Hi, we've got a customer for a spin rinse dryer, and I think it will sell to other small fabs too. They wet-clean 150 mm wafers in PFA cassettes of 25 (143 mm long, 174 across the flanges, 167 high) and need them rinsed and dried without marks. I want 350 wafers an hour from one machine, and a lot must be able to start while another is running. Their recipe is half a minute of rinse, a minute and a half at full speed (2,500 rpm or better), then about four minutes slow in warm nitrogen, never over 100 °C. The rinse should be able to end on the resistivity of the water that has just left the wafers. Within 20 s of the fast spin being stopped, the cassette has to stand upright, ready to lift out. Nobody may be able to open a door on a turning rotor, even if power or gas fails.

Clean-room floor is dear: 430 mm wide with the doors shut, 1,100 deep over everything, 2,200 high, 220 kg dry at most. The floor may be drilled. People load standing, so cassettes go in between 0.75 and 1.6 m up. On site there's deionized water at 1.7 to 2.1 bar and nitrogen at 2.1 to 2.4 bar, both in 3/8 in tube, a 1-1/4 in Schedule 40 drain, a 1-1/2 in Schedule 40 exhaust, and two 120 V, 15 A sockets with ground-fault protection. Whatever touches the water or the gas must suit clean-room work.

Plan on 150 machines a year at a factory cost of about $18,000. We're a fabrication and machine shop. There's no money for moulds or press tools, and only two people weld to clean-room standard, so don't make their jigs and fitting-up a bottleneck.

The designer's answer:

**1. How many cassettes, and where**

The recipe takes about 360 s. With 15 s to blow the water lines empty and 60 s to stop and reload, a cassette takes 435 s: 25 × 3,600 / 435 = 207 wafers an hour. One is too few; two give 414.

- Two cassettes back to back in one rotor sweep 2 × √(87² + 167²) = 377 mm. With 10 mm of air, the bowl's wall and a 25.4 mm frame tube each side that is about 454 mm, over the 430 allowed. Nor could the lots start separately.
- Two bowls side by side, each 292 mm outside, need 584 mm.
- Two bowls one above the other fit. I put them 559 mm apart along the front, with their centres 881 and 1,435 mm above the floor.

An upright axis would need loading from above, which the upper bowl blocks. The axes therefore lie nearly level and rise 8° toward the door. The 280 mm bowl falls 39 mm to its drain at the rear, and the cassette leans on its stops. The whole front leans back with the bowls.

**2. A rotor that holds wafers at 2,800 rpm**

- A 316L plate and ring, 266 mm across, are joined by four angles round the cassette's corners and two flat bars behind its walls. At 293 rad/s an upper angle pulls outward with 0.195 kg × 0.109 m × 293² = 1.8 kN. Built in at both ends, it sees about 70 MPa from its own mass. The cassette's push and the end welds' fatigue have still to be added.
- The wafers rest with their centres 2.5 mm above the axis, so spin drives them upward. They slide 2 mm onto two rods in PTFE sleeves.
- The rods are screwed in after welding and electropolishing, because PTFE would not survive the welding, and a sleeve would trap polishing acid.
- The bowl's bore is 286 mm, which leaves 10 mm round the rotor, and 5 mm under the nozzles' tips.

**3. Drive and shaft seals**

A belt would shed dust, so a 375 W brushless motor drives directly: 375 / 314 rad/s = 1.2 N m, with 3.6 N m peak. An FKM lip seal faces the bowl, a ferrofluid seal lies behind it, and a weep hole drains the gap between them. Motor, bowl and base form one rigid unit on four rubber mounts.

**4. Stopping upright**

Hall sensors alone place the shaft too coarsely, and an encoder with a positioning drive costs more. A heart-shaped cam on the motor's tail does it instead. A 25 mm cylinder gives about 80 N. The lever makes that 80 × 125 / 71 = 141 N at the roller, and a rise of 18 mm per half turn makes it 0.8 N m toward the notch. Four unevenly spaced bolts let the rotor go on only one way up.

**5. A door that needs no force, and a lock that needs no power**

A face gasket pressed with 0.4 N/mm round the bore would ask 0.4 × 898 = 360 N of a hand latch. I use an inflatable FKM ring: slack, it clears the bore by 1.5 mm; at 1 bar it grips the bore radially.

A spring throws the lock's bolt behind the striker's head with 3.1 mm of overlap. A solenoid draws it 4 mm, and only when the tachometer and the motor drive both report standstill.

With the chamber's panel off, a tool could lift the bolt by a bare tail while the rotor turns. An aluminium cover therefore closes over the tail, 0.3 mm above the lock. The frame's upright stands 3.7 mm behind the cover's two screws, which need 4.5 mm to leave their threads, so the cover comes off only with the chamber drawn out, or pushed 0.8 mm forward on its rubber mounts; longer screws and a stop in front of the chamber must rule that out.

Two screws hold each hinge block from in front, where a hex key reaches them on a shut door. Each block therefore has a 7 mm foot under the door as well, with a third screw that the shut door hides behind a gap of 1 mm. With the other two out, a pull of 300 N on the hinge, 42 mm from that screw, bends the foot's 316 mm³ of section modulus to 300 × 42 / 316 = 40 MPa; acetal yields at about 65 when cold, but well below that beside a bowl at 82 °C. So the foot isn't shown to hold hot: its temperature and strength there must be worked out, or the block made of metal.

**6. The rinse water past the probe**

A probe in a drain pipe would stand half in air. Each bowl drains into a box with a well, where the probe lies below the crest of an overflow window. About 7 l/min (an estimate for eight 1.4 mm nozzles at 2.1 bar) stands some 12 mm over the 52 mm crest, and the window is 18 mm high. A screen above the well catches broken wafers. The upper box empties into the lower, and that into a trap where gas leaves by the exhaust.

**7. Valves and heat**

Four PTFE poppets per chamber sit in one PVDF block and are lifted by nitrogen. At 2.1 bar a 32 mm piston less its 10 mm stem gives 726 mm² × 0.21 = 152 N, against 76 N of spring and about 20 N of ring drag.

The gas heater lies inside its own manifold. A 0.55 bar pressure switch and a 90 °C thermostat on that manifold are wired in series with it. A thermistor in the stream cycles it between 75 and 82 °C.

Each chamber has its own cord. Electronics 0.5 A, motor 3 A, gas heater 3.1 A and bowl blankets 4.8 A make 11.4 A. The blankets rest while the motor draws 5 A to speed up; otherwise the cord would carry 13.4 A.

**8. Cabinet**

The frame is 25.4 mm square 304 tube. Shell, panels, boxes and trap are polypropylene sheet, which comes off the router or the laser needing no mould, paint or polish. That choice is made for the cost. The sheets of boxes and trap sit in 1.5 mm housings, so they locate each other and the welder needs no jig. The shell is screwed through bushes that float 3 mm along the frame's tubes and 1.5 mm across them, as it grows more than steel.

**Making**

- Frame: sawn, drilled, TIG-welded. Cross bars and shelf and deck rails, closed at both ends by welds, get 3 mm vents.
- Polypropylene: mostly routed, hot-gas welded. The shell's two sides and the screens are laser-cut, the pipes sawn, the doors and box lids milled.
- Bowl: laser-cut, rolled, TIG-welded, electropolished.
- Rotor: laser-cut plate and ring, finish-milled, welded on a mandrel, balanced with a full cassette.
- Manifolds and valve blocks: milled, with long drilled galleries; their open ends take a port, or a welded or screwed plug.
- Bolt covers and hinge blocks: milled.
- Shaft spacers, valve barrels, poppets, hinge and stop pins: turned.
- Guards, trays, gas panels: laser-cut and folded aluminium with open corners, so no corner is welded.
- Bought: motors and drives, cylinders, heaters, shaft and door seals, pilot valves, probes, locks, switches, fittings, mounts.

**Assembly**

1. Weld the frame; fit feet, rivet nuts and rubber mounts.
2. Fit trap, drip pan, valve blocks, gas panels and drain boxes.
3. Build each chamber on the bench, with rotor, positioner, lock and bolt cover. Slide it in from the front on two skids. A ramp on its base climbs onto the rear mounts, which stand 2.8 mm higher than the skids.
4. Connect hoses and looms, lower the shell, slide in the controllers.
5. Fit front panels, doors, probes and rear panels. The screws in the hinges' feet are turned home with the door open.

**Check against the brief**

- 350 wafers/h: 414 by the sum above; to be tested.
- 2,500 rpm: designed for 2,800 with a 3,000 rpm motor; to be tested.
- Separate lots: met; each chamber has its own controller and supply.
- Gas under 100 °C: thermostat at 90 °C; to be tested at the nozzles.
- Rinse ended by resistivity: provided for; response to be tested.
- Upright within 20 s: with about 0.07 kg m², braking at 3.6 N m takes 0.07 × 293 / 3.6 = 6 s, then the cam acts; to be tested.
- No opening on a turning rotor: not met while the window's screws can be undone from in front. The door is spring-locked without power or gas. Inside the cabinet the bolt's tail is covered as long as the chamber isn't pushed forward, and the hinge screws that a hex key reaches don't free the door while its blocks are cold. Interlock to be tested, also with a bent wire at the striker's slot and with the lower hinge pin screwed back.
- Size: met, 389 × 970 × 1,940 mm over drain boxes and anchor feet, within 430 × 1,100 × 2,200.
- Loading height: met, 881 and 1,435 mm, between 750 and 1,600.
- 220 kg: frame 44, shell and panels 35, chambers 100, valves and gas 8, drains 7, controllers 6 make about 200 kg, against a first estimate of 180; to be weighed.
- Water, gas, drain, exhaust: met, in the sizes given, with a water and a gas inlet for each chamber. The drip pan's own 1/2 in outlet has to be piped to the drain as well.
- Sockets: current met, 11.4 A of 15. Leakage to earth from heaters and drive has to be measured, as it could trip the ground-fault protection.
- Clean materials: 316L, 17-4PH at the shaft seal, PVDF, PTFE, PFA, polypropylene, FKM, silicone and polycarbonate in the process path. Brass pilot valves and a nylon pressure switch hang on branches of the filtered gas; cleanliness to be tested.
- $18,000: not costed. Sheet polypropylene, the cam and the absence of moulds serve it.
- Two clean-room welders: not shown to keep up. The hours for 300 bowls and 300 rotors a year have to be worked out.
- No marks: to be tested on the customer's wafers.

Trade-offs, not all settled:

- The narrow cabinet tips sideways at about 8°, so all four floor anchors are compulsory.
- The rotor is balanced for 25 wafers. One wafer alone gives an estimated 270 N of whirl, which the rubber mounts must take. Their sway on the way up to speed has to be worked out before part lots are allowed.
- An open door reaches about 260 mm past the left side, in front of the neighbour.
- As the bolt is out of reach, the cassette stays locked in after a power cut until power returns, and a failed coil holds it too, until the chamber is unplugged and drawn out and the bolt's cover taken off. The buyer has yet to be asked about this.
- The window's four screws face the front. The door stays shut without them, but whoever undoes them with a hex key can push the window in on a turning rotor. This stays open until the screws are turned round, with their heads behind the shut door.
- Either emergency button stops both chambers.

design.py (build123d, millimetres) builds the pieces and their assembly, and ends with product, the parts list, where each made piece names the folder of its shop programs. Its other words: bodies: what moves as one, the first standing still; joins: how the copies of a body hold; joints: a tree, each at 0 in the pose drawn; stops: copies that meet at the end of a range; loops: pins that close a linkage; springs: their two ends; order: each copy with the way it comes from, and how far; show: about six seconds of the product at work; along: threaded on before the wire is fixed; yearly: how many are made in a year; spec: the ratings, loads, sizes and flows of such a product; drives: what moves each axis; tools: tool points with their payload; harnesses: wires and cables with their ends, holds and runs, cut to length. Part 1 of 7:

FILE: design.py
"""Stacked spin rinse dryer: two chambers for cassettes of 150 mm wafers in one cabinet.

The cabinet's rear lies in y = 0 and its front leans back. A chamber has a frame of its own:
origin on the rotor's axis in the faceplate, x to the operator's right, y up the front, z out of the door.
"""
from math import asin, atan, atan2, copysign, cos, degrees, hypot, radians, sin, sqrt, tan
from typing import NamedTuple

from build123d import *


# ---------------------------------------------------------------- sizes: threads (diameter, pitch) and drills
M3, M4, M5, M6, M8, M12 = (3, 0.5), (4, 0.7), (5, 0.8), (6, 1), (8, 1.25), (12, 1.75)
M8F, M16F, M22F, M24F, M30F, M34F = (8, 1), (16, 1.5), (22, 1), (24, 1.5), (30, 1.5), (34, 1.5)
G18, G14, G12, G2 = (9.73, 0.907), (13.16, 1.337), (20.96, 1.814), (59.61, 2.309)  # ISO 228; where there is no sealing ring, PTFE tape
POINT = 0.5 / tan(radians(59))  # length of a drill's point, in diameters
RELIEF, LEAD_IN = 2, 0.5  # the groove in which a thread ends, in pitches; the chamfer at the mouth of a seat
SUNK = 0.05  # a countersunk head, under its face
REBATE, DADO_PLAY, ROUTED_R = 1.5, 0.1, 2.5  # polypropylene sheets are housed in each other before they are welded

# ---------------------------------------------------------------- sizes: cabinet
WIDTH, DEPTH, HEIGHT, LEG = 389, 895, 1940, 110
TILT = 8
SIN, COS, TAN = sin(radians(TILT)), cos(radians(TILT)), tan(radians(TILT))
SHELL_T, FRONT_T, REAR_T = 9.5, 12.7, 6.35
INSIDE = WIDTH / 2 - SHELL_T
SHELL_PLAY = 0.5  # between each side and the frame
FRAME_H = HEIGHT - SHELL_T - LEG
PITCH = 559  # from chamber to chamber, along the front
RISE = PITCH * COS
AXIS_S = (781, 781 + PITCH)  # the rotors' axes, up the front from its foot
FRONT_Z = 16  # face of the front panels over the faceplates
PANEL_TOP, SEAM, PANEL_EDGE, PANEL_SEAT, PANEL_SINK = 254, 2, 3, 5, 20
PANEL_NECK, PANEL_HOLE, PANEL_SLOT_W = (8, PANEL_SEAT + 0.1), 12, 8.2  # the front panels' bushes float 2 each way, for their growth and the frame's welds
CONTROL_H = 254
REAR_W = 2 * INSIDE - 4
LOWER_REAR, UPPER_REAR = (LEG, 720), (1037, 1929)
KNOB_Z = (137, 594, 1148, 1894)
KNOB_D, KNOB_H = 40, 20
WATER_INLET, WATER_HOLE = (-137, 604), 24
GAS_INLET, GAS_HOLE = (-72, 1034), 35

# ---------------------------------------------------------------- sizes: frame
TUBE, TUBE_WALL, TUBE_R = 25.4, 2.1, 3.2
WELD_VENT, VENT_FROM_END = 3, 20  # in the underside of each tube that is welded shut at both ends
POST_X = INSIDE - SHELL_PLAY - TUBE / 2
POST_Y = REAR_T + TUBE / 2
CLEAR = POST_X - TUBE / 2  # half the room between the uprights
LEG_X, LEG_BOSS_D, LEG_HOLE, LEG_COLLAR = 137, 19.05, 17, 3
LEG_SPIGOT, LEG_NUT_H, LEG_TOP = LEG_HOLE - 0.1, 10.8, LEG + 22
FOOT_D, FOOT_T, ANCHOR_REACH, ANCHOR_HOLE = 40, 8, 32, 11  # the cabinet tips sideways at 8 degrees, so each foot must have its floor anchor M10
FRONT_LEG_Y, TRAP_BAR_Y = 852, 106
POST_FACE = -12  # front uprights, behind the faceplates
BOSS_D, BOSS_H = 15.875, FRONT_Z - FRONT_T - POST_FACE
BOSS_HOLE = 10  # in the uprights, for the bosses' spigots
CHAMBER_SCREW_Y, KICK_SCREW_S, CONTROL_SCREW_Y = (-275, 228), (45, 440), 381
BOSS_S = (*KICK_SCREW_S, *[s + y for s in AXIS_S for y in CHAMBER_SCREW_Y], AXIS_S[1] + CONTROL_SCREW_Y)
SHELL_SCREW_Z, SHELL_SCREW_S = (420, 1005, 1590), (150, AXIS_S[0] + 212, AXIS_S[1] + 212)
INSERT_D, INSERT_DEPTH = 6, 7
SLIDER_NECK, SLIDER_FLANGE, FLOAT_HOLE, HEAD_HOLE = (7, TUBE_WALL + SHELL_PLAY), (15.875, 1.5), 13, 17
RIVET_NUT = {5: 7, 6: 9}  # thread: hole
SHELF_Y, SHELF_T, SHELF_W, SHELF_END = -275, 3.04, 360, -600
DECK_Y, DECK_T, DECK_R, DECK_END, DECK_LIP = (284, 396), 1.9, 2, -300, 20
MOUNT_D, MOUNT_H, FRONT_MOUNT, REAR_MOUNT = 40, 25, (95, -54), (125, -385)  # rubber mounts
MOUNTS = [(side * x, z) for side in (-1, 1) for x, z in (FRONT_MOUNT, REAR_MOUNT)]
SKID_W, SKID_L, SKID_X = 22.225, 330, 45  # the chamber slides in on two tubes, and its mounts then lift it clear
TAB_L, TAB_W, TAB_T = 46, 68, 4.76
BRIDGE_X, BRIDGE_Z, BRIDGE_W, BRIDGE_H = (-160, 30), -504, 22, 115  # over the valves' outlets

# ---------------------------------------------------------------- sizes: drains
BOX_X, BOX_Y, BOX_Z, BOX_H, BOX_T = (-113, 78), (-66, 74), 504, 178, 6.35
LID_T, LID_EDGE, BOX_GAP = BOX_T - REBATE, 1.5, 0.8
BOX_RIM, LID_SPIGOT = BOX_H - LID_T, SHELL_T - LID_T
INLET_W, INLET_L, INLET_Y = 28, 30, 52
BOX_EAR = 150
BOX_SCREWS = [(x, REAR_T + TAB_W / 2 + y) for x in (-133, 133) for y in (-20, 20)]
WEIR_Y, WEIR_H, WEEP_NOTCH, LEDGE_W, SCREEN_Z, SCREEN_T = -3, 75, 8, 8, 60, 3
OVERFLOW_X, OVERFLOW_Z = (10, 62), (40, 58)  # beside the probe; 7 l/min stand 12 over its crest
GRIP_X, GRIP_W, GRIP_H, GRIP_HOLE, GRIP_TENON = 63, 36, 95, 22, 20  # the screen is drawn slantwise from under the hose
PROBE_AT, PROBE_BOSS_D, PROBE_BOSS_L, PROBE_HEAD, PROBE_L = (-36, 26), 30, 14, 18, 50
PROBE_NOTCH = (PROBE_HEAD + 2, 32)  # the rear panels pass the unplugged probes here
VENT_AT, VENT_H = (46, -35), 66
VENT_PIPE, DOWN_PIPE, DRAIN_PIPE = (21.3, 2.8), (33.4, 3.4), (42.2, 3.6)  # 1/2, 1 and 1-1/4 in Schedule 40
DOWN_AT = (51, 30)
TAIL_AT, OUTLET_AT, PIPE_DIP, OUTLET_Z = (5, 45), (-63, 57), 20, (80, 215)
GROMMET_WALL = 1.8
TRAP_X, TRAP_Y, TRAP_Z, TRAP_FACE_T = (-100, 135), (8, 90), (LEG + TUBE, 355), 12.7
BAFFLE_X, BAFFLE_GAP, TRAP_SCREW_X = -30, 20, (-70, 105)
VENT_L, DOWN_L = VENT_H + SHELL_T, RISE + BOX_T - BOX_H + PIPE_DIP
TAIL_PIPE_L, OUTLET_L = BOX_Z + BOX_T - TRAP_Z[1] + PIPE_DIP, OUTLET_Z[1] - OUTLET_Z[0]
EXHAUST_AT, EXHAUST_D, EXHAUST_PROUD = (76, 287), 92, 38
EXHAUST_GASKET_T, EXHAUST_GASKET_FITTED = 3, 2.5
PAN_W, PAN_Y, PAN_Z, PAN_H, PAN_SCREW_Y = 316, (122, 812), LEG + TUBE, 40, (200, 734)  # drip pan of 8 l
PAN_DRAIN_AT, PAN_DRAIN_L = (0, 150), PAN_Z + BOX_T - OUTLET_Z[0]

# ---------------------------------------------------------------- sizes: bowl
BORE_R, BOWL_T, BOWL_DEPTH, RIM = 143, 3.04, 280, 8
BOWL_R = BORE_R + BOWL_T
BACK_T = 6.35
BACK_Z = -BOWL_DEPTH - BACK_T
BASE_T, BASE_W, BASE_END = 12.7, 300, -410
BASE_RAMP, BASE_RAMP_ANGLE = 7, 30  # the rear edge climbs from the skids onto the rear mounts
BASE_Y = SHELF_Y + MOUNT_H
FACE_T, FACE_W, FACE_TOP = 4.76, 360, 200
FACE_SCREW_X, FOOT_SCREW_X = (-100, 0, 100), (-80, 0, 80)
SPANNER_X, SPANNER_Y = (50, 120), (-232, -198)  # windows behind the chamber's panel, for the front mounts' screws
SLOT_ANGLES, SLOT_START = (-94, -54), -30
TROUGH_T, TROUGH_R, TROUGH_X, TROUGH_Y, TROUGH_L = 1.52, 3, (-20, 45, 100), -178, BOWL_DEPTH - FACE_T
DRAIN_AT, STUB_D, STUB_L, HOSE_D, HOSE_START, HOSE_END_Y = (75, -163), 33.7, 70, 41, -318, -30
STUB_WALL, HOSE_BORE, CLAMP_Z = 1.6, 31.75, HOSE_START - 10  # DN25 pipe in a 1-1/4 in hose
STUD_CIRCLE, STUD_RELIEF = 240, (13, 5)  # the motor mount is counterbored for the studs' weld collars, ISO 13918
WATER_ANGLE, GAS_ANGLE = 135, 45
PAD_R, MANIFOLD_Z, MANIFOLD_L, MANIFOLD_W, GASKET_T = 158, -166, 200, 34.9, 1.5
PAD_T = PAD_R - sqrt(BOWL_R ** 2 - MANIFOLD_W ** 2 / 4)
GASKET_FITTED = 1.25
WATER_H, WATER_GALLERY, GAS_H, GAS_GALLERY, HEATER_H, GAS_PORT_X = 25.4, 13.7, 38.1, 12.5, 26, -66
GALLERY_PLUG, HEATER_SEAL = (7.938, 5), (16.7, 24, 1.5)
HEATER_SWITCH_X, THERMOSTAT_AT, THERMOSTAT_H = -32, (20, 16), 12
HEATER_HEAD, GAS_SENSOR_TIP, GAS_SENSOR_H = 10, (4, 19), 17  # the gas thermistor's tip lies in the stream that leaves the heater
NOZZLES = [(20 * i - 70, 0) for i in range(8)]
NOZZLE_HOLE, NOZZLE_D, NOZZLE_L, NOZZLE_STUD, NOZZLE_FLATS = 12, 11, 21, 7, (9, 6)
SWIRL_D, SWIRL_T, SWIRL_HOLE, SWIRL_R, SWIRL_SLANT = 4.8, 2, 1.2, 1.1, 30  # for a cone of 45 degrees
WATER_ORIFICE, GAS_ORIFICE, PURGE_ORIFICE = 1.4, 1, 1  # 7 l/min of water at 2.1 bar; 160 and 25 l/min of nitrogen
MANIFOLD_SCREWS = [(x, y) for x in (-85, 0, 85) for y in (-12.5, 12.5)]
PURGE_Z, PURGE_BOSS_D, PURGE_BOSS_H = -50, 19.05, 18
BLANKET_L, BLANKET_ARC, BLANKET_T, BLANKET_Z, BLANKET_ANGLES = 197, 60, 1.5, -260, (-8, 188)
THERMISTOR_D, THERMISTOR_T, THERMISTOR_Z, THERMISTOR_ANGLE = 7, 7, 80, 8  # on the wall, in a hole amid the right blanket's heated field

# ---------------------------------------------------------------- sizes: drive
MOUNT_T, MOUNT_R, WEEP_GROOVE = 25.4, 140, (9.525, 9.5)
MOTOR_Z = BACK_Z - MOUNT_T
MOTOR_D, MOTOR_L, MOTOR_FLANGE, MOTOR_FLANGE_T = 120, 150, 130, 12
MOTOR_PILOT, MOTOR_PILOT_H, MOTOR_CIRCLE, MOTOR_REAR_CIRCLE = 110, 3.5, 145, 100
SHAFT_D, SHAFT_L, TAIL_D, TAIL_L, TAIL_FLAT = 24, 50, 16, 60, 7
SHOULDER_H = MOTOR_PILOT_H + 1  # the shaft's shoulder keeps the spacer off the motor's case
SHOULDER_Z = MOTOR_Z + SHOULDER_H
KEY_W, KEY_H, KEY_L, KEY_SEAT, KEY_Z = 8, 7, 16, 8, -270
KEYWAY_R = KEY_SEAT + KEY_H + 0.3
SEAL_NOSE, SEAL_D, SEAL_L, SEAL_COLLAR, SPACER_D = 66, 80, 20, (88, 4), 40
LIP_SEAL, FERRO_SEAL, FERRO_GAP, WEEP_BORE = (55, 7), (60, 10), 0.25, 50
HUB_Z, HUB_D, ROTOR_Z, DRIVE_D, DRIVE_T, REGISTER_D, REGISTER_H = -279, 48, -258, 110, 12, 44, 6
CAP_D, CAP_T, SCREW_SEAL = 42, 5, (8.7, 14, 1)
HOUSING_GROOVE, HUB_GROOVE = (35.5, 39.5, 2.3), (16.2, 18.9, 1.5)  # inner and outer radius, depth: O-rings 72 x 3 and 33 x 2

# ---------------------------------------------------------------- sizes: rotor and its load
ROTOR_D, ROTOR_T, RING_T, ROTOR_CIRCLE, GUIDE_L = 266, 6.35, 7.94, 89, 160
GUIDE_LEG, GUIDE_T = 25.4, 3.2
WAFER_D, WAFER_T, WAFER_FLAT, WAFER_OFFSET = 150, 0.675, 57.5, 2.5
CASSETTE_L, SLOT_FIRST, SLOT_PITCH, SLOTS = 143, 14.53, 4.76, 25
CASSETTE_TOP, CASSETTE_FOOT = (87, 70), (49.5, -97)
TOP_PLAY, FOOT_PLAY = (1, 1.5), 0.6  # beside and over the flanges, beside the feet: at 90 C the PFA outgrows the rotor by 1.4 there and 0.8 here
TOP_GUIDE = (CASSETTE_TOP[0] + TOP_PLAY[0], CASSETTE_TOP[1] + WAFER_OFFSET + TOP_PLAY[1])
FOOT_GUIDE = (CASSETTE_FOOT[0] + FOOT_PLAY, CASSETTE_FOOT[1] + WAFER_OFFSET)
CASSETTE_SIDE, SIDE_PLAY = (78, -24), 0.7  # the lower end of the cassette's upright wall
SIDE_BAR, SIDE_BAR_X, SIDE_BAR_Y = (19.05, 6.35), CASSETTE_SIDE[0] + SIDE_PLAY, -12  # flat bars, on edge, back the walls at speed
ROD_D, TENON_D, SLEEVE_D, ROD_GAP, ROD_ANGLE = 12.7, 12, 15.875, 1.8, 25
SLEEVE_L, SLEEVE_LEAD = GUIDE_L - 2, (1, 3)  # PTFE grows by 1.3 in the hot bowl; the cone at the door's end
ROD_R = WAFER_D / 2 + ROD_GAP + SLEEVE_D / 2
RODS = [(side * ROD_R * sin(radians(ROD_ANGLE)), WAFER_OFFSET + ROD_R * cos(radians(ROD_ANGLE))) for side in (-1, 1)]
STOPS, STOP_D, STOP_H = [(-74, 20), (74, 20)], 15.875, 14
CASSETTE_Z = ROTOR_Z + ROTOR_T + STOP_H
RING_NOTCH, RING_RELIEF, RING_GAP = (62, 58), 8, 2.5  # round the wafers: the guides stop the cassette 1 before they could touch
RING_LEAD, RING_LEAD_ANGLE = 5, 30  # the window's mouth takes a cassette that comes 3 off its place
RING_FIXES, RING_FIX_D = [(0, 91), (-66, -99), (66, -99)], 8  # the ring is held by these for milling and welding
FINGER_X, FINGER_Y = 105, (-4, 49)  # room beside the cassette for the hand that loads it
BALANCE_ANGLES = [90 + 16 * i for i in range(-2, 3)]
RING_BALANCE, PLATE_BALANCE = (18.5, 113), (20.5, 110.5)  # the balancing holes and their radius, for 25 wafers lying on the rods

# ---------------------------------------------------------------- sizes: rotor stop positioner
PLATE_X, PLATE_Y, PLATE_T = (-100, 88), (-68, 88), 9.53
PLATE_Z = MOTOR_Z - MOTOR_L - PLATE_T
CAM_LOW, CAM_HIGH, CAM_T, CAM_HUB_D, CAM_HUB_L, CAM_BOSS_L, CAM_Z = 20, 38, 9, 32, 14, 10, -33
WEIGHT_R, WEIGHT_T, WEIGHT_ARC, SET_SCREW_L = 36, 6.35, 150, 8
DISC_D, DISC_T, DISC_CIRCLE, DISC_TRACK, DISC_HOLE, DISC_SLOTS = 70, 0.91, 24, 60, 3.5, 30
ROLLER_D, ROLLER_W, ROLLER_SEAT, ROLLER_LIFT = 22, 7, 29.5, 22
PIVOT, ROD_X = (-70, ROLLER_SEAT + ROLLER_LIFT / 2), 55
LEVER_SWING = degrees(atan(ROLLER_LIFT / 2 / -PIVOT[0]))  # each side of level
ROLLER_ARM = hypot(PIVOT[0], ROLLER_LIFT / 2)
PIN_ARM = ROD_X - PIVOT[0]
STROKE = 2 * PIN_ARM * tan(radians(LEVER_SWING))
PIN_Y = PIVOT[1] + STROKE / 2
LEVER_T, LEVER_W, LEVER_SLOT, JOURNAL_D, POST_D, POST_H = 6.35, 20, 6.1, 10, 15.875, 23.6
BUSH_D, BUSH_FLANGE, BUSH_PROUD = 14, (17, 1.5), 0.3
CYLINDER_W, CYLINDER_T, CYLINDER_L, ROD_OUT = 50, 40, 79, 6
CLEVIS_D, CLEVIS_H, CLEVIS_STUD, CLEVIS_SLOT, CLEVIS_GAP, CLEVIS_PIN = 15.875, 20, 10, (-7, 14), LEVER_T + 0.4, (6, 16)
LEVER_Z = -CYLINDER_T / 2
CYLINDER_Y = PIN_Y + CLEVIS_H + ROD_OUT
CYLINDER_SCREWS = [(19, 10), (-19, 69)]
TACH_Y, TACH_BLOCK, TACH_SCREW_X, TACH_FIX, TACH_END = -38, (42, 16, 21), 17, (8, 10), 35
BOARD_T, BOARD_HOLE = 1.6, 3.2
GUARD_X, GUARD_Y, GUARD_H, GUARD_T, GUARD_R, ROD_NOTCH = (-86, 74), (-64, 84), 58, 1.52, 1.6, 14
GUARD_POSTS, GUARD_POST_D, GUARD_POST_L, GUARD_STUD, GUARD_FLATS = [(-72, -50), (38, -50), (-30, 70)], 11.112, 57, 9, (10, 8)
BUSHING_AT, BUSHING_HOLE = (61, -38), 16  # the tachometer's plug passes it

# ---------------------------------------------------------------- sizes: door and front
DOOR_T, DOOR_X, DOOR_Y, DOOR_CLIP, DOOR_NOTCH, PORTHOLE = 25.4, 166, 184, (60, 102), (-123, 128), 178
HINGE_X, HINGE_Z = -152, RIM + DOOR_T / 2
BLOCK_X, BLOCK_Y = (-166, -128), (134, 184)
BLOCK_MID, BLOCK_L, BLOCK_H, BLOCK_SEAT = sum(BLOCK_Y) / 2, BLOCK_Y[1] - BLOCK_Y[0], RIM + DOOR_T, 25
HINGE_SCREWS = [(-138, y) for y in (-15, 15)]
HINGE_FOOT_END, HINGE_FOOT_T, HINGE_FOOT_X = -98, 7, -110  # each block's foot lies under the door, which hides its screw while it is shut
PIN_D, PIN_IN_DOOR, PIN_IN_BLOCK = 8, 18, 16
PIN_GAP = BLOCK_Y[0] - DOOR_NOTCH[1]
WINDOW_D, WINDOW_T, WINDOW_CIRCLE, SCREW_SINK, SINK_D = 280, 15.88, 226, 8, 9.5
WINDOW_WASHER, WINDOW_SINK = (5.3, 15, 1.2), (16, 9.5)  # ISO 7093 M5, and its counterbore
DOOR_NOSE, PORTHOLE_CHAMFER, BLOCK_EDGES = 12, 5, (10, 3)
SEAL_R, SEAL_W, SEAL_WALL = (131, 141.5), 12, 1  # at 1 bar the crown would rise 4; it meets the bore after 1.5, and presses with 0.4 N/mm
STEM_Y, DOOR_PLUG = 100, (6.35, 8)
SEAL_FOOT, FOOT_REBATE = (124, 1), (121, 1.6)  # inner radius and thickness
FOOT_BEAD = (1.6, 2, 0.75)  # width, height and round: the window squeezes only this, by a fifth, with 400 N a screw
STEM_AT = (-sqrt((sum(SEAL_R) / 2) ** 2 - STEM_Y ** 2), STEM_Y)
HANDLE_X, HANDLE_SPAN = 149, 127
STRIKER_D, STRIKER_L, STRIKER_FLATS, STRIKER_STUD, MAGNET = 12.7, 38, (11, 7), 45, (6, 3)
STRIKER_NECK, NECK_D, STRIKER_NOSE, STRIKER_SLOT = (18, 27), 6, (7.5, 7), (21, 16)
SENSOR_AT, SENSOR_L, SENSOR_GAP = (HANDLE_X, HANDLE_SPAN / 2), 38, 3  # the door switch faces the magnet; its thread sets the gap
SENSOR_TAB_W, SENSOR_TAB_T, SENSOR_TAB_Z = 16, 7.94, -48
LOCK, LOCK_Y, LOCK_SCREW_Y, LOCK_TAP = (16, 50, 20), SENSOR_AT[1] + 8.5, (8, 28), 6.5  # a solenoid bolt behind the faceplate
BOLT_D, BOLT_OUT, BOLT_LIFT, BOLT_TAIL, BOLT_HEAD = 6, 5.3, 4, 10, (10, 2)
BOLT_BEVEL, BOLT_BEVEL_ANGLE, BOLT_FLAT = 4.5, 25, 2.2  # the striker's nose lifts the bolt by its bevel, which a flat on its tail keeps toward the door
BOLT_COVER_H, BOLT_COVER_BORE, BOLT_COVER_GAP = 24, 12, 0.3  # over the bolt's tail
BOLT_COVER_EAR, BOLT_COVER_SCREWS = (25, 3.5), [(19, 6), (19, 18)]  # the ear lies before the frame's upright, which keeps its screws in
OPENING, OPENING_CLIP, OPENING_EDGE = (172, 190), (62, 105), 4
BUTTONS, EMERGENCY_AT, BUTTON_HOLE = [(140, -168), (140, -216)], (140, 170), 22.5
BUTTON_WELL, WELL_CHAMFER, NUT_WELL, SWITCH_GRIP, SHROUD_T = 36, 4, 36, 6, 1.5
NUT_WELL_DEPTH = FRONT_T - SWITCH_GRIP
BUMPER_X, BUMPER_L, BUMPER_D, BUMPER_STEM, BUMPER_SEAT = -186, 200, 10, (5.2, 3), (4.763, 3)  # over the edge of the shell's side
REACH = (HINGE_X - BUMPER_X, HINGE_Z - FRONT_Z)  # from the hinge to the centre of the bumper's round
DOOR_SWING = 180 + degrees(atan2(REACH[1], REACH[0]) - asin((DOOR_T + BUMPER_D) / 2 / hypot(*REACH)))

# ---------------------------------------------------------------- sizes: valves and gas panel
PORT_DEPTH, CONNECTOR_L, ELBOW_H, ELBOW_L, BARB_L = 11, 24, 14, 30, 10
VALVE_BLOCK, VALVE_AT = (180, 50.8, 57.15), (-65, -545)
VALVES = {"dry valve": -66, "bowl purge valve": -22, "manifold purge valve": 22, "rinse valve": 66}
VALVE_SCREWS = [(-44, 19), (44, -19)]
GALLERY_Z, SEAT_Z, OUTLET_PORT_Z, GALLERY_D, SEAT_D, VALVE_LIFT, VALVE_PLUG = 10, 21, 27.5, 8, 7, 3, (9.525, 9)
BARREL_D, BARREL_FLOOR, PISTON_D, STEM_D, SPIGOT_L, KEY_SLOT = 41.275, 13, 32, 10, 11, (6.35, 3)  # a flat key turns barrel and cap from above
NOSE_D, NOSE_L, NOSE_STEP, NOSE_GROOVE = 20, 22.5, 16, (-19.5, 17.6, 2)  # height, diameter, width: O-ring 17 x 1.5
PILOT_PORT_Z, STEM_VENT_Z, CHECK_VALVE = -13.5, 2, (5, 14)  # the check valve's bore and length
PISTON_GAP, PISTON_T, VALVE_CAP_T = 1, 8, 6
SPRING_D, SPRING_WIRE, SPRING_COILS, SPRING_L, SPRING_FREE = 18, 1.8, 4, 18, 29  # 59 N on the seat, 76 N lifted: with 20 N of the rings' drag, 1.3 bar opens a valve fully
POPPET_TAIL_D = 13.5
PISTON_Z, BARREL_H = VALVE_BLOCK[2] - SEAT_Z + BARREL_FLOOR + PISTON_GAP, BARREL_FLOOR + PISTON_GAP + PISTON_T + SPRING_L
BARREL_GROOVE = (14.2, 16.9, 1.5)  # O-ring 29 x 2
STEM_GROOVES = [(VALVE_BLOCK[2] - SEAT_Z + z, 7.3, 2) for z in (-19, 6)]  # O-rings 7.3 x 1.5, with a vent between them
PISTON_GROOVE = (PISTON_Z + PISTON_T / 2, 28.5, 2.6)  # O-ring 28.5 x 2; it and the upper stem ring are greased
GAS_Z, GAS_Y, GAS_T, GAS_R, GAS_PANEL_Z, GAS_FIX_Z = 852, 95, 3.04, 4, (-160, 110), (-70, 80)
PILOT_X, PILOT_W, PILOT_H = (-150, 40), 31.75, 25.4
PILOTS = [24 * i - 134 for i in range(6)]
PILOT_L, PILOT_OUTLET, PILOT_GROOVES = 38, 6.5, [(2.5, 3.9, 0.75), (8.4, 10.4, 1.15)]  # O-rings 5 x 1 and 17 x 1.5
GAS_NUT_Z = [GAS_Z + k * RISE + z for k in (0, 1) for z in GAS_FIX_Z]
TUBE_TIES = [(x, -148) for x in PILOTS[:len(VALVES)]] + [(31, 98), (47, 98)]
GAS_OUTLET_X, GAUGE_X, SWITCH_X, PILOT_SCREWS, BARB_Z = 14, -112, -36, [(-128, 7), (14, 7)], -7
SWITCH_H, REGULATOR_L = 36, 20
GROMMETS, GROMMET_HOLE = [(SWITCH_X, 92), (2, -88)], 12
GAUGE_WINDOW = (44, (27, 71))  # the gauge swings through the panel as it is unscrewed
PANEL_TIES = {"g0": (-128, 85, 90), "g1": (-58, 45, 0), "g2": (-15, -25, 90), "g3": (-128, 170, 90)}  # x, z and the loom's angle
PILOT_TIES = [(x + 12, -92) for x in PILOTS[::2]]
GAS_GUARD_T, GAS_GUARD_R, GAS_GUARD_RELIEF = 2.28, 2.5, 5.3
HOOD_X, HOOD_Z, HOOD_SCREWS, HOOD_TIES, BONNET_NOTCH = (-56, 18), (1, 106), [(-44, 7), (6, 7)], [(2, 66), (2, 46)], (16, 31)  # the switch guard
APRON_X, APRON_Z, APRON_SCREWS, APRON_TIE_Z, APRON_LIP, EAR_W = (-148, -1), (-104, -15.5), [(-122, -6), (-50, -6)], -86, 16, 12  # the pilot guard
FILTER_D, FILTER_L = 25, GAS_INLET[1] - GAS_Z - PILOT_H / 2 - ELBOW_H
STAY_Z, STAY_W, STAY_Y, STAY_T, STAY_SCREW_X = 135, 50, (-18, PILOT_W / 2), 12.7, 19

# ---------------------------------------------------------------- sizes: controllers
CONTROL_X, TRAY, TRAY_T, TRAY_R, TRAY_LIP = -32, (236, 80, 330), 1.52, 1.6, 18
BEZEL, BEZEL_T, CUTOUT, CUTOUT_Y = (256, -DECK_LIP, 86), 3.04, (240, 76), 42
LENS, LENS_AT, ROCKER, ROCKER_AT, KEYPAD_T = (180, 20), (-14, 60), (14, 28, 26), (103, 56), 0.8
KEYS, TAIL_SLOT = [(x, 27) for x in (-18, 10, 32, 58, 80)], (-57, 27)
BEZEL_SCREWS, RACK_SCREWS = [(x, 11) for x in (-90, 90)], [(x, -12) for x in (-110, 110)]
COVER_SCREWS = [(TRAY[1] - 9, z) for z in (-40, -290)]
DISPLAY, DISPLAY_H, STANDOFF_H, BOARD_EDGE = (200, 36), 16, 8, 4
UNITS = {"Logic board": ((-57, 90), (110, 110)), "Relay board": ((-57, 228), (110, 140)),
         "Power supply": ((80, 96), (64, 102)), "Motor drive": ((74, 228), (76, 130))}  # centre on the tray's floor, size
SUPPLY_HEADERS, DRIVE_HEADERS = {"in": (-25, 0, 12), "out": (-25, -32, 16)}, {"power": (-31, 32, 31), "hall": (-31, -42, 15), "control": (-19, -52, 17.5)}  # x, y, length
HEADER_H, MAINS_HEADER = BOARD_T + 10, (43, 39)
MAINS_PEGS = [(MAINS_HEADER[0] + 3.175, MAINS_HEADER[1] + y) for y in (-16.57, 16.57)]  # Mega-Fit, 2 x 5
SOCKET_AT, PROBE_SOCKET_AT, PANEL_SOCKET_AT, GLAND_AT = (17, 52), (-60, 58), (101, 58), (-95, 58)
SOCKET_L, SOCKET_BACK, PROBE_SOCKET_L, PROBE_SOCKET_BACK, GLAND_L = 16, 14, 13, 8, 25
FAN_AT, FAN_W, FAN_T, FAN_SPAN = (66, 32), 40, 20, 32
TERMINAL, TERMINAL_Y, TERMINAL_SPAN, TERMINAL_PITCH, TERMINAL_ENTRY = (24, 26, 26), 262, 32, 8, 17  # mains terminals, on the side wall in line with the gland
TERMINAL_STANDOFF, TERMINAL_FOOT = 6, 3
BAR_LANES, BAR_ENDS, BAR_TIES, BAR_POSTS, BAR_H = [10.5, 23.5], (125, 240), [140, 225], [(17, 160), (17, 205)], 25  # the looms' lacing bar
CORD_EARTH, FLOOR_EARTHS, BEZEL_EARTH = (180, 45), [(17, 310), (17, 22)], (103, 29)  # studs in the side wall, the floor and the bezel
KEY_SWITCH_X, BUZZER_X = 112, 143
CONTROL_RISE = 18  # key switch below, buzzer above the middle of a controller

# ---------------------------------------------------------------- sizes: terminals and holds
TAB_PITCH, TAB_H, BUTTON_L, EMERGENCY_L, EMERGENCY_POLES = 10, 8, 36, 42, (-4.5, 4.5)  # blades for push-on receptacles, IEC 61210
SEALED_SOCKET, SEALED_PLUG, SEALED_PINS = (15, 20, 16), (11.2, 16.2, 14), (1.6, 4.5, 2)  # a moulded-on socket, with well and pins for a Deutsch DT plug
LUG_T, STUD_FLANGE, TIE_MOUNT = 0.8, (11, 1.5), (19, 4.5)
BOWL_EARTHS, SHELF_EARTH = [(-163, z) for z in (-120, -170, -250)], (168, -195)  # for loom, motor and strap on the trough's side (y, z); on the shelf (x, z)
PANEL_EARTHS, MANIFOLD_EARTH_X = [(30, 20), (30, 50)], -20  # for chamber and motor on the gas panel (x, z); on the gas manifold
WING_X, WING_TOP, PAIRS_X, PAIRS_Y = 130, 40, {"signals": 100, "heaters": 119}, 0  # the plug pairs that part the chamber from the cabinet lie on a wing of the positioner plate
PLATE_TIES = {"loom": (PLATE_X[1] - 7, 80), "lead": (PLATE_X[1] - 7, -2), "hose": (PLATE_X[0] + 7, 30), "bowl": (105, -54)}  # holes in the positioner plate
WING_TIES = [(x + 9, y) for x, y in (PLATE_TIES["lead"], PLATE_TIES["bowl"])]  # where no edge is near, the tie comes back through a second hole
MANIFOLD_TIE_X, LEAD_PAIR_X, LEAD_PAIR_Z = (-85, 5), 151, -290  # the blankets' and the thermistor's plugs lie beside the motor mount
TROUGH_TIE_Y, SHELF_TIE, POST_TIE_Y, REAR_TIE_Z, WALL_TIE = -135, (35, -586), 205, (800, 930), (205, 68)
RAIL_TIE_Z, RAIL_TIE_PITCH = -100, (145, 125)  # the foremost of four; over the lower and the upper chamber
TIE_SLOT, TIE_SPAN = (10, 3.5), 8  # a pair of slots for a cable tie

# ---------------------------------------------------------------- sizes: mains cords
CORD_D, PROBE_CABLE_D, PLUG_D, PLUG_L = 9, 5.3, 36, 52
PLUG_OFF, PLUG_GRIP, PLUG_SLANT = (DOWN_PIPE[0] + PLUG_D) / 2, 34, 76
LACING_T, LACING_Z, TIE_PITCH = 1.9, (1040, 1760), 140
LACING_TIES = [1110 + TIE_PITCH * i for i in range(5)]
LANES = [86.5 + 13 * i for i in range(4)]  # right: two cords and two probe cables, side by side
LOOM_LANES, LOOM_D = [111, 125], 15  # left: the chambers' looms
LINK_AT = (LACING_T + 4 - CLEAR, LOOM_LANES[1], LACING_TIES[3] + 35)  # the plug pair between them

X, Y, Z = (1, 0, 0), (0, 1, 0), (0, 0, 1)
NX, NY, NZ = (-1, 0, 0), (0, -1, 0), (0, 0, -1)
UP = (Align.CENTER, Align.CENTER, Align.MIN)
DOWN = (Align.CENTER, Align.CENTER, Align.MAX)


# ================================================================ features
def circle_of(d, count, start=0):
    return [polar(d / 2, start + 360 * i / count) for i in range(count)]


def both_sides(half):
    """An outline from its right half."""
    return half + [(-p[0], *p[1:]) for p in reversed(half)]


def corners(size):
    return [(i * (size[0] / 2 - BOARD_EDGE), j * (size[1] / 2 - BOARD_EDGE)) for i in (-1, 1) for j in (-1, 1)]


def outline(points, plane=Plane.XY):
    """A sketch through points (u, v) or (u, v, corner radius)."""
    with BuildSketch(plane) as sketch:
        Polygon(*[p[:2] for p in points], align=None)
        for p in points:
            if len(p) > 2:
                fillet(sketch.vertices().sort_by_distance((*p[:2], 0))[0], p[2])
    return sketch.sketch


def plate(points, t, z=0, plane=Plane.XY, mode=Mode.ADD):
    extrude(outline(points, plane.offset(z)), t, dir=plane.z_dir, mode=mode)


def rectangle(xs, ys, r=None):
    return [(x, y, r) if r else (x, y) for x, y in ((xs[0], ys[0]), (xs[1], ys[0]), (xs[1], ys[1]), (xs[0], ys[1]))]


def about(size, middle=0):
    return middle - size / 2, middle + size / 2


def block(xs, ys, zs, mode=Mode.ADD):
    with Locations((sum(xs) / 2, sum(ys) / 2, sum(zs) / 2)):
        Box(xs[1] - xs[0], ys[1] - ys[0], zs[1] - zs[0], mode=mode)


def turned(points, mode=Mode.ADD):
    """Revolves a section (r, z) about z."""
    revolve(outline(points, Plane.XZ), Axis.Z, mode=mode)


def rod(d, start, way, length, mode=Mode.ADD):
    with Locations(Plane(start, z_dir=way)):
        Cylinder(d / 2, length, align=UP, mode=mode)


def bore(d, start, way, depth):
    rod(d, start, way, depth, Mode.SUBTRACT)


def holes(d, points, z0, z1):
    with Locations(*[(x, y, z0) for x, y in points]):
        Cylinder(d / 2, z1 - z0, align=UP, mode=Mode.SUBTRACT)


class Drilling(NamedTuple):
    """Like holes: their mouths and way, the drill and its depth to the shoulder, and the thread if they are tapped."""
    starts: list
    way: tuple
    d: float
    depth: float
    thread: tuple = None
    tap_depth: float = 0
    flat: bool = False


def core(d, pitch):
    """The stock drill for a thread."""
    return round(d - pitch, 1) if d - pitch < 13 or d == round(d) else round(round((d - pitch) / 25.4 * 64) * 25.4 / 64, 3)


def tapped(thread, starts, way, tap_depth, depth=None):
    return Drilling(starts, way, core(*thread), depth or tap_depth + 3 * thread[1], thread, tap_depth)


def tapped_through(thread, starts, way, wall):
    return tapped(thread, starts, way, wall + 2.5 * thread[1], wall + 4 * thread[1])


def drilled_through(d, starts, way, wall):
    return Drilling(starts, way, d, wall + 0.5)


def at_height(points, z):
    return [(x, y, z) for x, y in points]


def drill(*drillings):
    for h in drillings:
        with Locations(*[Plane(start, z_dir=h.way) for start in h.starts]):
            Cylinder(h.d / 2, h.depth, align=UP, mode=Mode.SUBTRACT)
            if h.thread:
                Cylinder(h.thread[0] / 2, h.tap_depth, align=UP, mode=Mode.SUBTRACT)
            if not h.flat:
                with Locations((0, 0, h.depth)):
                    Cone(h.d / 2, 0, POINT * h.d, align=UP, mode=Mode.SUBTRACT)


def lead_ins(*drillings):
    for h in drillings:
        with Locations(*[Plane(start, z_dir=h.way) for start in h.starts]):
            Cone(h.d / 2 + LEAD_IN, h.d / 2, LEAD_IN, align=UP, mode=Mode.SUBTRACT)


class Housings(NamedTuple):
    """Rebates and dadoes in the face of a sheet at z; each strip (xs, ys) ends at an edge or in another strip."""
    z: float
    strips: list


def dado(start, t=BOX_T):
    return start - DADO_PLAY, start + t + DADO_PLAY


def rebates(span):
    """For a wall at each end of the span."""
    return (span[0], span[0] + BOX_T), (span[1] - BOX_T, span[1])


def grown(span, by=REBATE):
    return span[0] - by, span[1] + by


def house(*housings):
    for z, strips in housings:
        for xs, ys in strips:
            block(xs, ys, about(2 * REBATE, z), Mode.SUBTRACT)


def relief_d(thread):
    return thread[0] - 1.4 * thread[1]


def threaded_end(thread, z, length, way=1):
    """The section of a stud that rises (1) or hangs (-1) from a shoulder at z: relief, thread and chamfer."""
    r, root, relief = thread[0] / 2, relief_d(thread) / 2, RELIEF * thread[1]
    return [(radius, z + way * h) for radius, h in ((root, 0), (root, relief), (r, relief), (r, length - r + root), (root, length))]


def rim(d, z):
    """The round edge of that diameter at that height."""
    return next(e for e in edges().filter_by(GeomType.CIRCLE) if abs(2 * e.radius - d) < 1e-3 and abs(e.arc_center.Z - z) < 1e-3)


def face_groove(groove, z, way):
    """For an O-ring, in the face at z that looks up (1) or down (-1)."""
    turned(rectangle(groove[:2], sorted((z, z - way * groove[2]))), Mode.SUBTRACT)


def countersink_d(d):
    return round(2.24 * d + 0.1, 2)


def countersinks(d, points, z, out=Z):
    """Seats for ISO 10642 heads, and their clearance holes."""
    with Locations(*[Plane((x, y, z), z_dir=out) for x, y in points]):
        CounterSinkHole(CLEARANCE[d] / 2, countersink_d(d) / 2, counter_sink_angle=90)


def hexagon(flats, z0, z1, mode=Mode.ADD):
    plate(circle_of(flats / cos(radians(30)), 6), z1 - z0, z0, mode=mode)


def flats(across, z0, z1):
    for xs in ((across / 2, across), (-across, -across / 2)):
        block(xs, about(2 * across), (z0, z1), Mode.SUBTRACT)


def blades(width, z, way=1, centre=(0, 0)):
    """Two quick-connect blades in a row along y, which stand up (1) or hang down (-1) from z."""
    for y in about(TAB_PITCH, centre[1]):
        block(about(0.8, centre[0]), about(width, y), sorted((z, z + way * TAB_H)))


def sealed_socket(z):
    """It shrouds a unit's two mains pins, and stands up from z."""
    (width, length, height), (u, v, depth), (d, pitch, sunk) = SEALED_SOCKET, SEALED_PLUG, SEALED_PINS
    plate(rectangle(about(width), about(length), 3), height, z)
    block(about(u), about(v), (z + height - depth, z + height), Mode.SUBTRACT)
    for x in about(pitch):
        rod(d, (x, 0, z), Z, height - sunk)


def slots(points, length, width, plane, depth, angle=90):
    with BuildSketch(plane) as sketch:
        with Locations(*points):
            SlotOverall(length, width, rotation=angle)
    extrude(sketch.sketch, depth, mode=Mode.SUBTRACT)


def tie_slots(points, angle, z0, z1):
    """A pair at each point, for a tie round a bundle that runs at this angle to x."""
    with Locations(*[Pos(x, y, z0) * Rot(0, 0, angle) for x, y in points]), GridLocations(0, TIE_SPAN, 1, 2):
        Box(*TIE_SLOT, z1 - z0, align=UP, mode=Mode.SUBTRACT)


def sector(r0, r1, angles, zs, mode=Mode.ADD):
    plane = Plane((0, 0, 0), x_dir=polar(1, angles[0]), z_dir=polar(1, angles[0] - 90))
    revolve(outline(rectangle((r0, r1), zs), plane), Axis.Z, angles[1] - angles[0], mode=mode)


def bent(path, t, r):
    """The section of a bent sheet: path is one face, and the metal lies to its left."""
    ways = [(Vector(b) - Vector(a)).normalized() for a, b in zip(path, path[1:])]
    near, far = [], []
    for point, a, b in zip(path, [ways[0], *ways], [*ways, ways[-1]]):
        shift, turn = Vector(-a.Y - b.Y, a.X + b.X) * t / (1 + a.dot(b)), a.cross(b).Z
        radii = ((), ()) if abs(turn) < 1e-9 else ((r + t,), (r,)) if turn > 0 else ((r,), (r + t,))
        near.append((*point, *radii[0]))
        far.append((point[0] + shift.X, point[1] + shift.Y, *radii[1]))
    return near + far[::-1]


def square_tube(length, start=0, end=0, width=TUBE):
    """Frame tube along z; start and end are its mitres about x."""
    with BuildSketch(Plane.XY.offset(-TUBE)) as section:
        RectangleRounded(width, width, TUBE_R)
        RectangleRounded(width - 2 * TUBE_WALL, width - 2 * TUBE_WALL, TUBE_R - TUBE_WALL, mode=Mode.SUBTRACT)
    extrude(section.sketch, length + 2 * TUBE)
    for z, mitre, side in ((0, start, DOWN), (length, end, UP)):
        with Locations(Pos(0, 0, z) * Rot(mitre, 0, 0)):
            Box(3 * TUBE, 3 * TUBE, 2 * TUBE, align=side, mode=Mode.SUBTRACT)


# ================================================================ standard parts
CLEARANCE = {3: 3.4, 4: 4.5, 5: 5.5, 6: 6.6, 8: 9}
CAP_HEAD = {3: (5.5, 2.5), 4: (7, 3), 5: (8.5, 4), 6: (10, 5), 8: (13, 6)}  # head, key
HEX_HEAD = {5: (8, 3.5), 8: (13, 5.3)}  # across flats, height
WASHER = {4: (4.3, 9, 0.8), 5: (5.3, 10, 1), 6: (6.4, 12, 1.6), 8: (8.4, 16, 1.6)}
WEDGE_WASHER, LARGE_WASHER, HEAVY_WASHER = (6.5, 10.8, 2), (6.4, 18, 1.6), (8.4, 21, 4)  # a locking pair M6, ISO 7093 M6, DIN 7349 M8
SERRATED = {4: (4.3, 8, 0.5), 5: (5.3, 10, 0.6)}  # DIN 6798 A, pressed flat
CLINCH = {3: (4.2, 6.3, 1.5), 4: (5.4, 7.9, 2)}  # shank, body, height


def shank(d, length):
    tip = min(0.12 * d, 0.6)
    return [(0, -length), (d / 2 - tip, -length), (d / 2, tip - length)]


def make_cap_screw(d, length):
    head, key = CAP_HEAD[d]
    with BuildPart() as p:
        turned(shank(d, length) + [(d / 2, 0), (head / 2, 0), (head / 2, 0.9 * d), (0.45 * head, d), (0, d)])
        hexagon(key, 0.45 * d, d, Mode.SUBTRACT)
    return p.part


def make_hex_screw(d, length):
    across, height = HEX_HEAD[d]
    with BuildPart() as p:
        turned(shank(d, length) + [(d / 2, 0), (0, 0)])
        hexagon(across, 0, height)
    return p.part


def make_stud(d, length):
    with BuildPart() as p:
        turned(shank(d, length) + [(r, -length - z) for r, z in reversed(shank(d, length))])
    return p.part


def make_countersunk_screw(d, length):
    with BuildPart() as p:
        turned(shank(d, length) + [(d / 2, -0.62 * d), (1.12 * d, 0), (0, 0)])
        hexagon((d + 1) / 2, -0.44 * d, 0, Mode.SUBTRACT)
    return p.part


def make_pan_screw(length):
    with BuildPart() as p:
        turned(shank(3, length) + [(1.5, 0), (2.8, 0), (2.8, 2.4, 1.3), (0, 2.4)])
        block(about(3), about(0.7), (1, 2.4), Mode.SUBTRACT)
        block(about(0.7), about(3), (1, 2.4), Mode.SUBTRACT)
    return p.part


def make_set_screw(d, length):
    with BuildPart() as p:
        turned(shank(d, length) + [(d / 2, 0), (0, 0)])
        hexagon(d / 2, -0.39 * length, 0, Mode.SUBTRACT)
    return p.part


def make_nut(d, across, height):
    with BuildPart() as p:
        hexagon(across, 0, height)
        holes(d, [(0, 0)], 0, height)
    return p.part


def make_lock_nut():
    """ISO 7040 M8, with a nylon insert."""
    with BuildPart() as p:
        add(make_nut(8, 13, 6.8))
        turned([(4, 6.8), (6.1, 6.8), (5.2, 9.2), (4, 9.2)])
    return p.part


def make_ring(inner, outer, height):
    with BuildPart() as p:
        turned(rectangle((inner / 2, outer / 2), (0, height)))
    return p.part


def make_washer(d):
    return make_ring(*WASHER[d])


def make_serrated_washer(d):
    inner, outer, t = SERRATED[d]
    with BuildPart() as p:
        add(make_ring(inner, outer, t))
        with PolarLocations(outer / 2, 11):
            Box((outer - inner) / 2, t, t, align=UP, mode=Mode.SUBTRACT)
    return p.part


def make_insert(d, outer, length):
    """A heat-set insert or a flush rivet nut."""
    with BuildPart() as p:
        turned(rectangle((d / 2, outer / 2), (-length, 0)))
    return p.part


def make_standoff(height):
    return make_ring(M3[0], CLINCH[3][0], height)


def make_clinch_nut(d):
    neck, body, height = CLINCH[d]
    with BuildPart() as p:
        turned([(d / 2, -0.9), (neck / 2, -0.9), (neck / 2, 0), (body / 2, 0), (body / 2, height), (d / 2, height)])
    return p.part


def make_o_ring(inner, cord):
    with BuildPart() as p:
        Torus((inner + cord) / 2, cord / 2)
    return p.part


def make_pin(d, length):
    with BuildPart() as p:
        Cylinder(d / 2, length, align=UP)
        chamfer(p.edges().filter_by(GeomType.CIRCLE), min(0.6, length / 15))
    return p.part


# ================================================================ frame
def shell_screw_seat(z, left):
    """The bush's flange passes the inner wall and slides on the outer one."""
    inward = 1 if left else -1
    bore(FLOAT_HOLE, (0, 0, z), (-inward, 0, 0), TUBE)
    bore(HEAD_HOLE, (0, 0, z), (inward, 0, 0), TUBE)


def make_rear_upright(left):
    with BuildPart() as p:
        square_tube(FRAME_H)
        for z in KNOB_Z:
            bore(RIVET_NUT[6], (0, 0, z - LEG), (0, -1, 0), TUBE)
        for z in SHELL_SCREW_Z:
            shell_screw_seat(z - LEG, left)
        if left:  # it carries the gas panels
            for z in GAS_NUT_Z:
                bore(RIVET_NUT[5], (0, 0, z - LEG), (1, 0, 0), TUBE)
    return p.part


POST_BACK = FRONT_Z - POST_FACE + TUBE / 2  # middle of a front upright, behind the front


def make_front_upright(left):
    with BuildPart() as p:
        square_tube(FRAME_H / COS, -TILT, -TILT)
        for s in SHELL_SCREW_S:
            shell_screw_seat(s - POST_BACK * TAN, left)
        for s in BOSS_S:
            bore(BOSS_HOLE, (0, 0, s - POST_BACK * TAN), Y, TUBE)
    return p.part


BASE_RAIL_L = DEPTH - TUBE / 2 * TAN - (POST_BACK + TUBE / 2) / COS - REAR_T - TUBE
PAN_NUTS = [y - REAR_T - TUBE for y in PAN_SCREW_Y]


def make_base_rail():
    with BuildPart() as p:
        square_tube(BASE_RAIL_L, 0, TILT)
        for z in PAN_NUTS:
            bore(RIVET_NUT[5], (0, 0, z), NY, TUBE)
    return p.part


RAIL_S = [s + SHELF_Y - SHELF_T - TUBE / 2 for s in AXIS_S] + [AXIS_S[1] + y - DECK_T - TUBE / 2 for y in DECK_Y]
RAIL_L = [(DEPTH - s * SIN - REAR_T - TUBE) / COS - POST_BACK - TUBE / 2 for s in RAIL_S]


def make_rail(level):
    """Under a shelf or deck: square to the front upright, mitred to the rear one."""
    with BuildPart() as p:
        square_tube(RAIL_L[level], 0, -TILT)
        bore(WELD_VENT, (0, 0, RAIL_L[level] - VENT_FROM_END), NY, TUBE)
    return p.part


def make_cross_bar():
    with BuildPart() as p:
        square_tube(2 * CLEAR)
        bore(WELD_VENT, (0, 0, VENT_FROM_END), NY, TUBE)
    return p.part


def make_leg_bar():
    with BuildPart() as p:
        square_tube(2 * CLEAR)
        for x in (-LEG_X, LEG_X):
            bore(LEG_HOLE, (0, -TUBE, CLEAR + x), (0, 1, 0), 2 * TUBE)
    return p.part


def make_trap_bar():
    with BuildPart() as p:
        square_tube(2 * CLEAR)
        for x in TRAP_SCREW_X:
            bore(RIVET_NUT[5], (0, 0, CLEAR + x), (0, 1, 0), TUBE)
    return p.part


def make_leg_boss():
    r, spigot = LEG_BOSS_D / 2, LEG_SPIGOT / 2
    with BuildPart() as p:
        turned([(6, -LEG_COLLAR), (r, -LEG_COLLAR), (r, 0), (spigot, 0), (spigot, TUBE), (6, TUBE)])
    return p.part


def make_panel_boss():
    inner, spigot, r = M6[0] / 2, BOSS_HOLE / 2 - 0.05, BOSS_D / 2
    with BuildPart() as p:
        turned([(inner, -TUBE_WALL), (spigot, -TUBE_WALL), (spigot, 0), (r, 0), (r, BOSS_H), (inner, BOSS_H)])
    return p.part


def notched(front, end):
    """A shelf or deck in plan (x, z): its nose passes between the front uprights."""
    behind = POST_FACE - TUBE - 3
    return both_sides([(CLEAR - 1, front), (CLEAR - 1, behind, 2), (SHELF_W / 2, behind, 3), (SHELF_W / 2, end, 3)])


SHELF_NUTS = [(VALVE_AT[0] - x, VALVE_AT[1] + y) for x, y in VALVE_SCREWS]
TAB_TAPS = [(CLEAR + x, y - REAR_T - TAB_W / 2) for x, y in BOX_SCREWS[:2]]

def make_shelf():
    with BuildPart() as p:
        plate(notched(POST_FACE - 4, SHELF_END + 4), SHELF_T)
        holes(CLEARANCE[8], MOUNTS, 0, SHELF_T)
        holes(RIVET_NUT[5], SHELF_NUTS, 0, SHELF_T)
    return p.part


def make_skid():
    with BuildPart() as p:
        square_tube(SKID_L, width=SKID_W)
    return p.part


def make_deck():
    with BuildPart() as p:
        plate(notched(-20, DECK_END), DECK_T)
        plate(bent([(-20, 0), (0, 0), (0, DECK_LIP)], DECK_T, DECK_R), 2 * CLEAR - 2, 1 - CLEAR, Plane.YZ)
        for x, y in RACK_SCREWS:
            bore(CLINCH[3][0], (CONTROL_X + x, 0, -y), (0, -1, 0), DECK_T)
    return p.part


BRIDGE_TIES = [VALVE_AT[0] - x for x in VALVES.values()]


def make_tube_bridge():
    """The valves' pilot tubes are tied on it."""
    left, right = BRIDGE_X
    with BuildPart() as p:
        plate(bent([(left, 0), (left, BRIDGE_H), (right, BRIDGE_H), (right, 0)], DECK_T, DECK_R), BRIDGE_W, -BRIDGE_W / 2, Plane.XZ)
        tie_slots([(x, 0) for x in BRIDGE_TIES], 90, BRIDGE_H, BRIDGE_H + DECK_T)
    return p.part


def make_box_tab():
    with BuildPart() as p:
        block((0, TAB_L), about(TAB_W), (0, TAB_T))
        holes(5, TAB_TAPS, 0, TAB_T)
    return p.part


def make_lacing_strip(lanes, ends=LACING_Z, ties=LACING_TIES, screws=()):
    pitch, middle = lanes[1] - lanes[0], sum(lanes) / len(lanes)
    with BuildPart() as p:
        plate(rectangle(about(pitch * len(lanes) + 9, middle), ends, 4), LACING_T)
        with Locations(*[(middle, z) for z in ties]), GridLocations(pitch, 0, len(lanes) + 1, 1):
            Box(3, 10, LACING_T, align=UP, mode=Mode.SUBTRACT)
        for screw in screws:
            holes(CLEARANCE[3], [screw], 0, LACING_T)
    return p.part


def make_earth_stud():
    d, t = STUD_FLANGE
    with BuildPart() as p:
        turned([(0, 0), (d / 2, 0), (d / 2, t), (2.5, t), (2.5, t + 9.4), (1.9, t + 10), (0, t + 10)])
    return p.part


def make_tie_mount():
    """The bundle lies on it along x."""
    width, height = TIE_MOUNT
    with BuildPart() as p:
        plate(rectangle(about(width), about(width), 2), 1.6)
        block(about(8), about(6), (0, height))
        block(about(4.2), about(6), (1.6, height - 1.2), Mode.SUBTRACT)
    return p.part


def make_leg():
    with BuildPart() as p:
        turned([(0, 0), (FOOT_D / 2 - 2, 0), (FOOT_D / 2 - 2, FOOT_T), (8, 11), (6, 11), (6, LEG_TOP), (0, LEG_TOP)])
        hexagon(17, 11, 21)
        with BuildSketch():
            SlotCenterPoint((0, ANCHOR_REACH / 2), (0, ANCHOR_REACH), FOOT_D)
        extrude(amount=FOOT_T)
        holes(ANCHOR_HOLE, [(0, ANCHOR_REACH)], 0, FOOT_T)
    return p.part


def make_rubber_mount():
    r = MOUNT_D / 2
    with BuildPart() as p:
        turned(shank(8, 16) + [(4, 0), (r, 0), (r, 3), (r - 2, MOUNT_H / 2, 20), (r, MOUNT_H - 3), (r, MOUNT_H), (4, MOUNT_H), (4, MOUNT_H - 10), (0, MOUNT_H - 10)])
    return p.part


# ================================================================ shell and panels
def behind_front(s, back):
    """(y, z) of a point s up the front and so far behind it."""
    return DEPTH - s * SIN - back * COS, LEG + s * COS - back * SIN
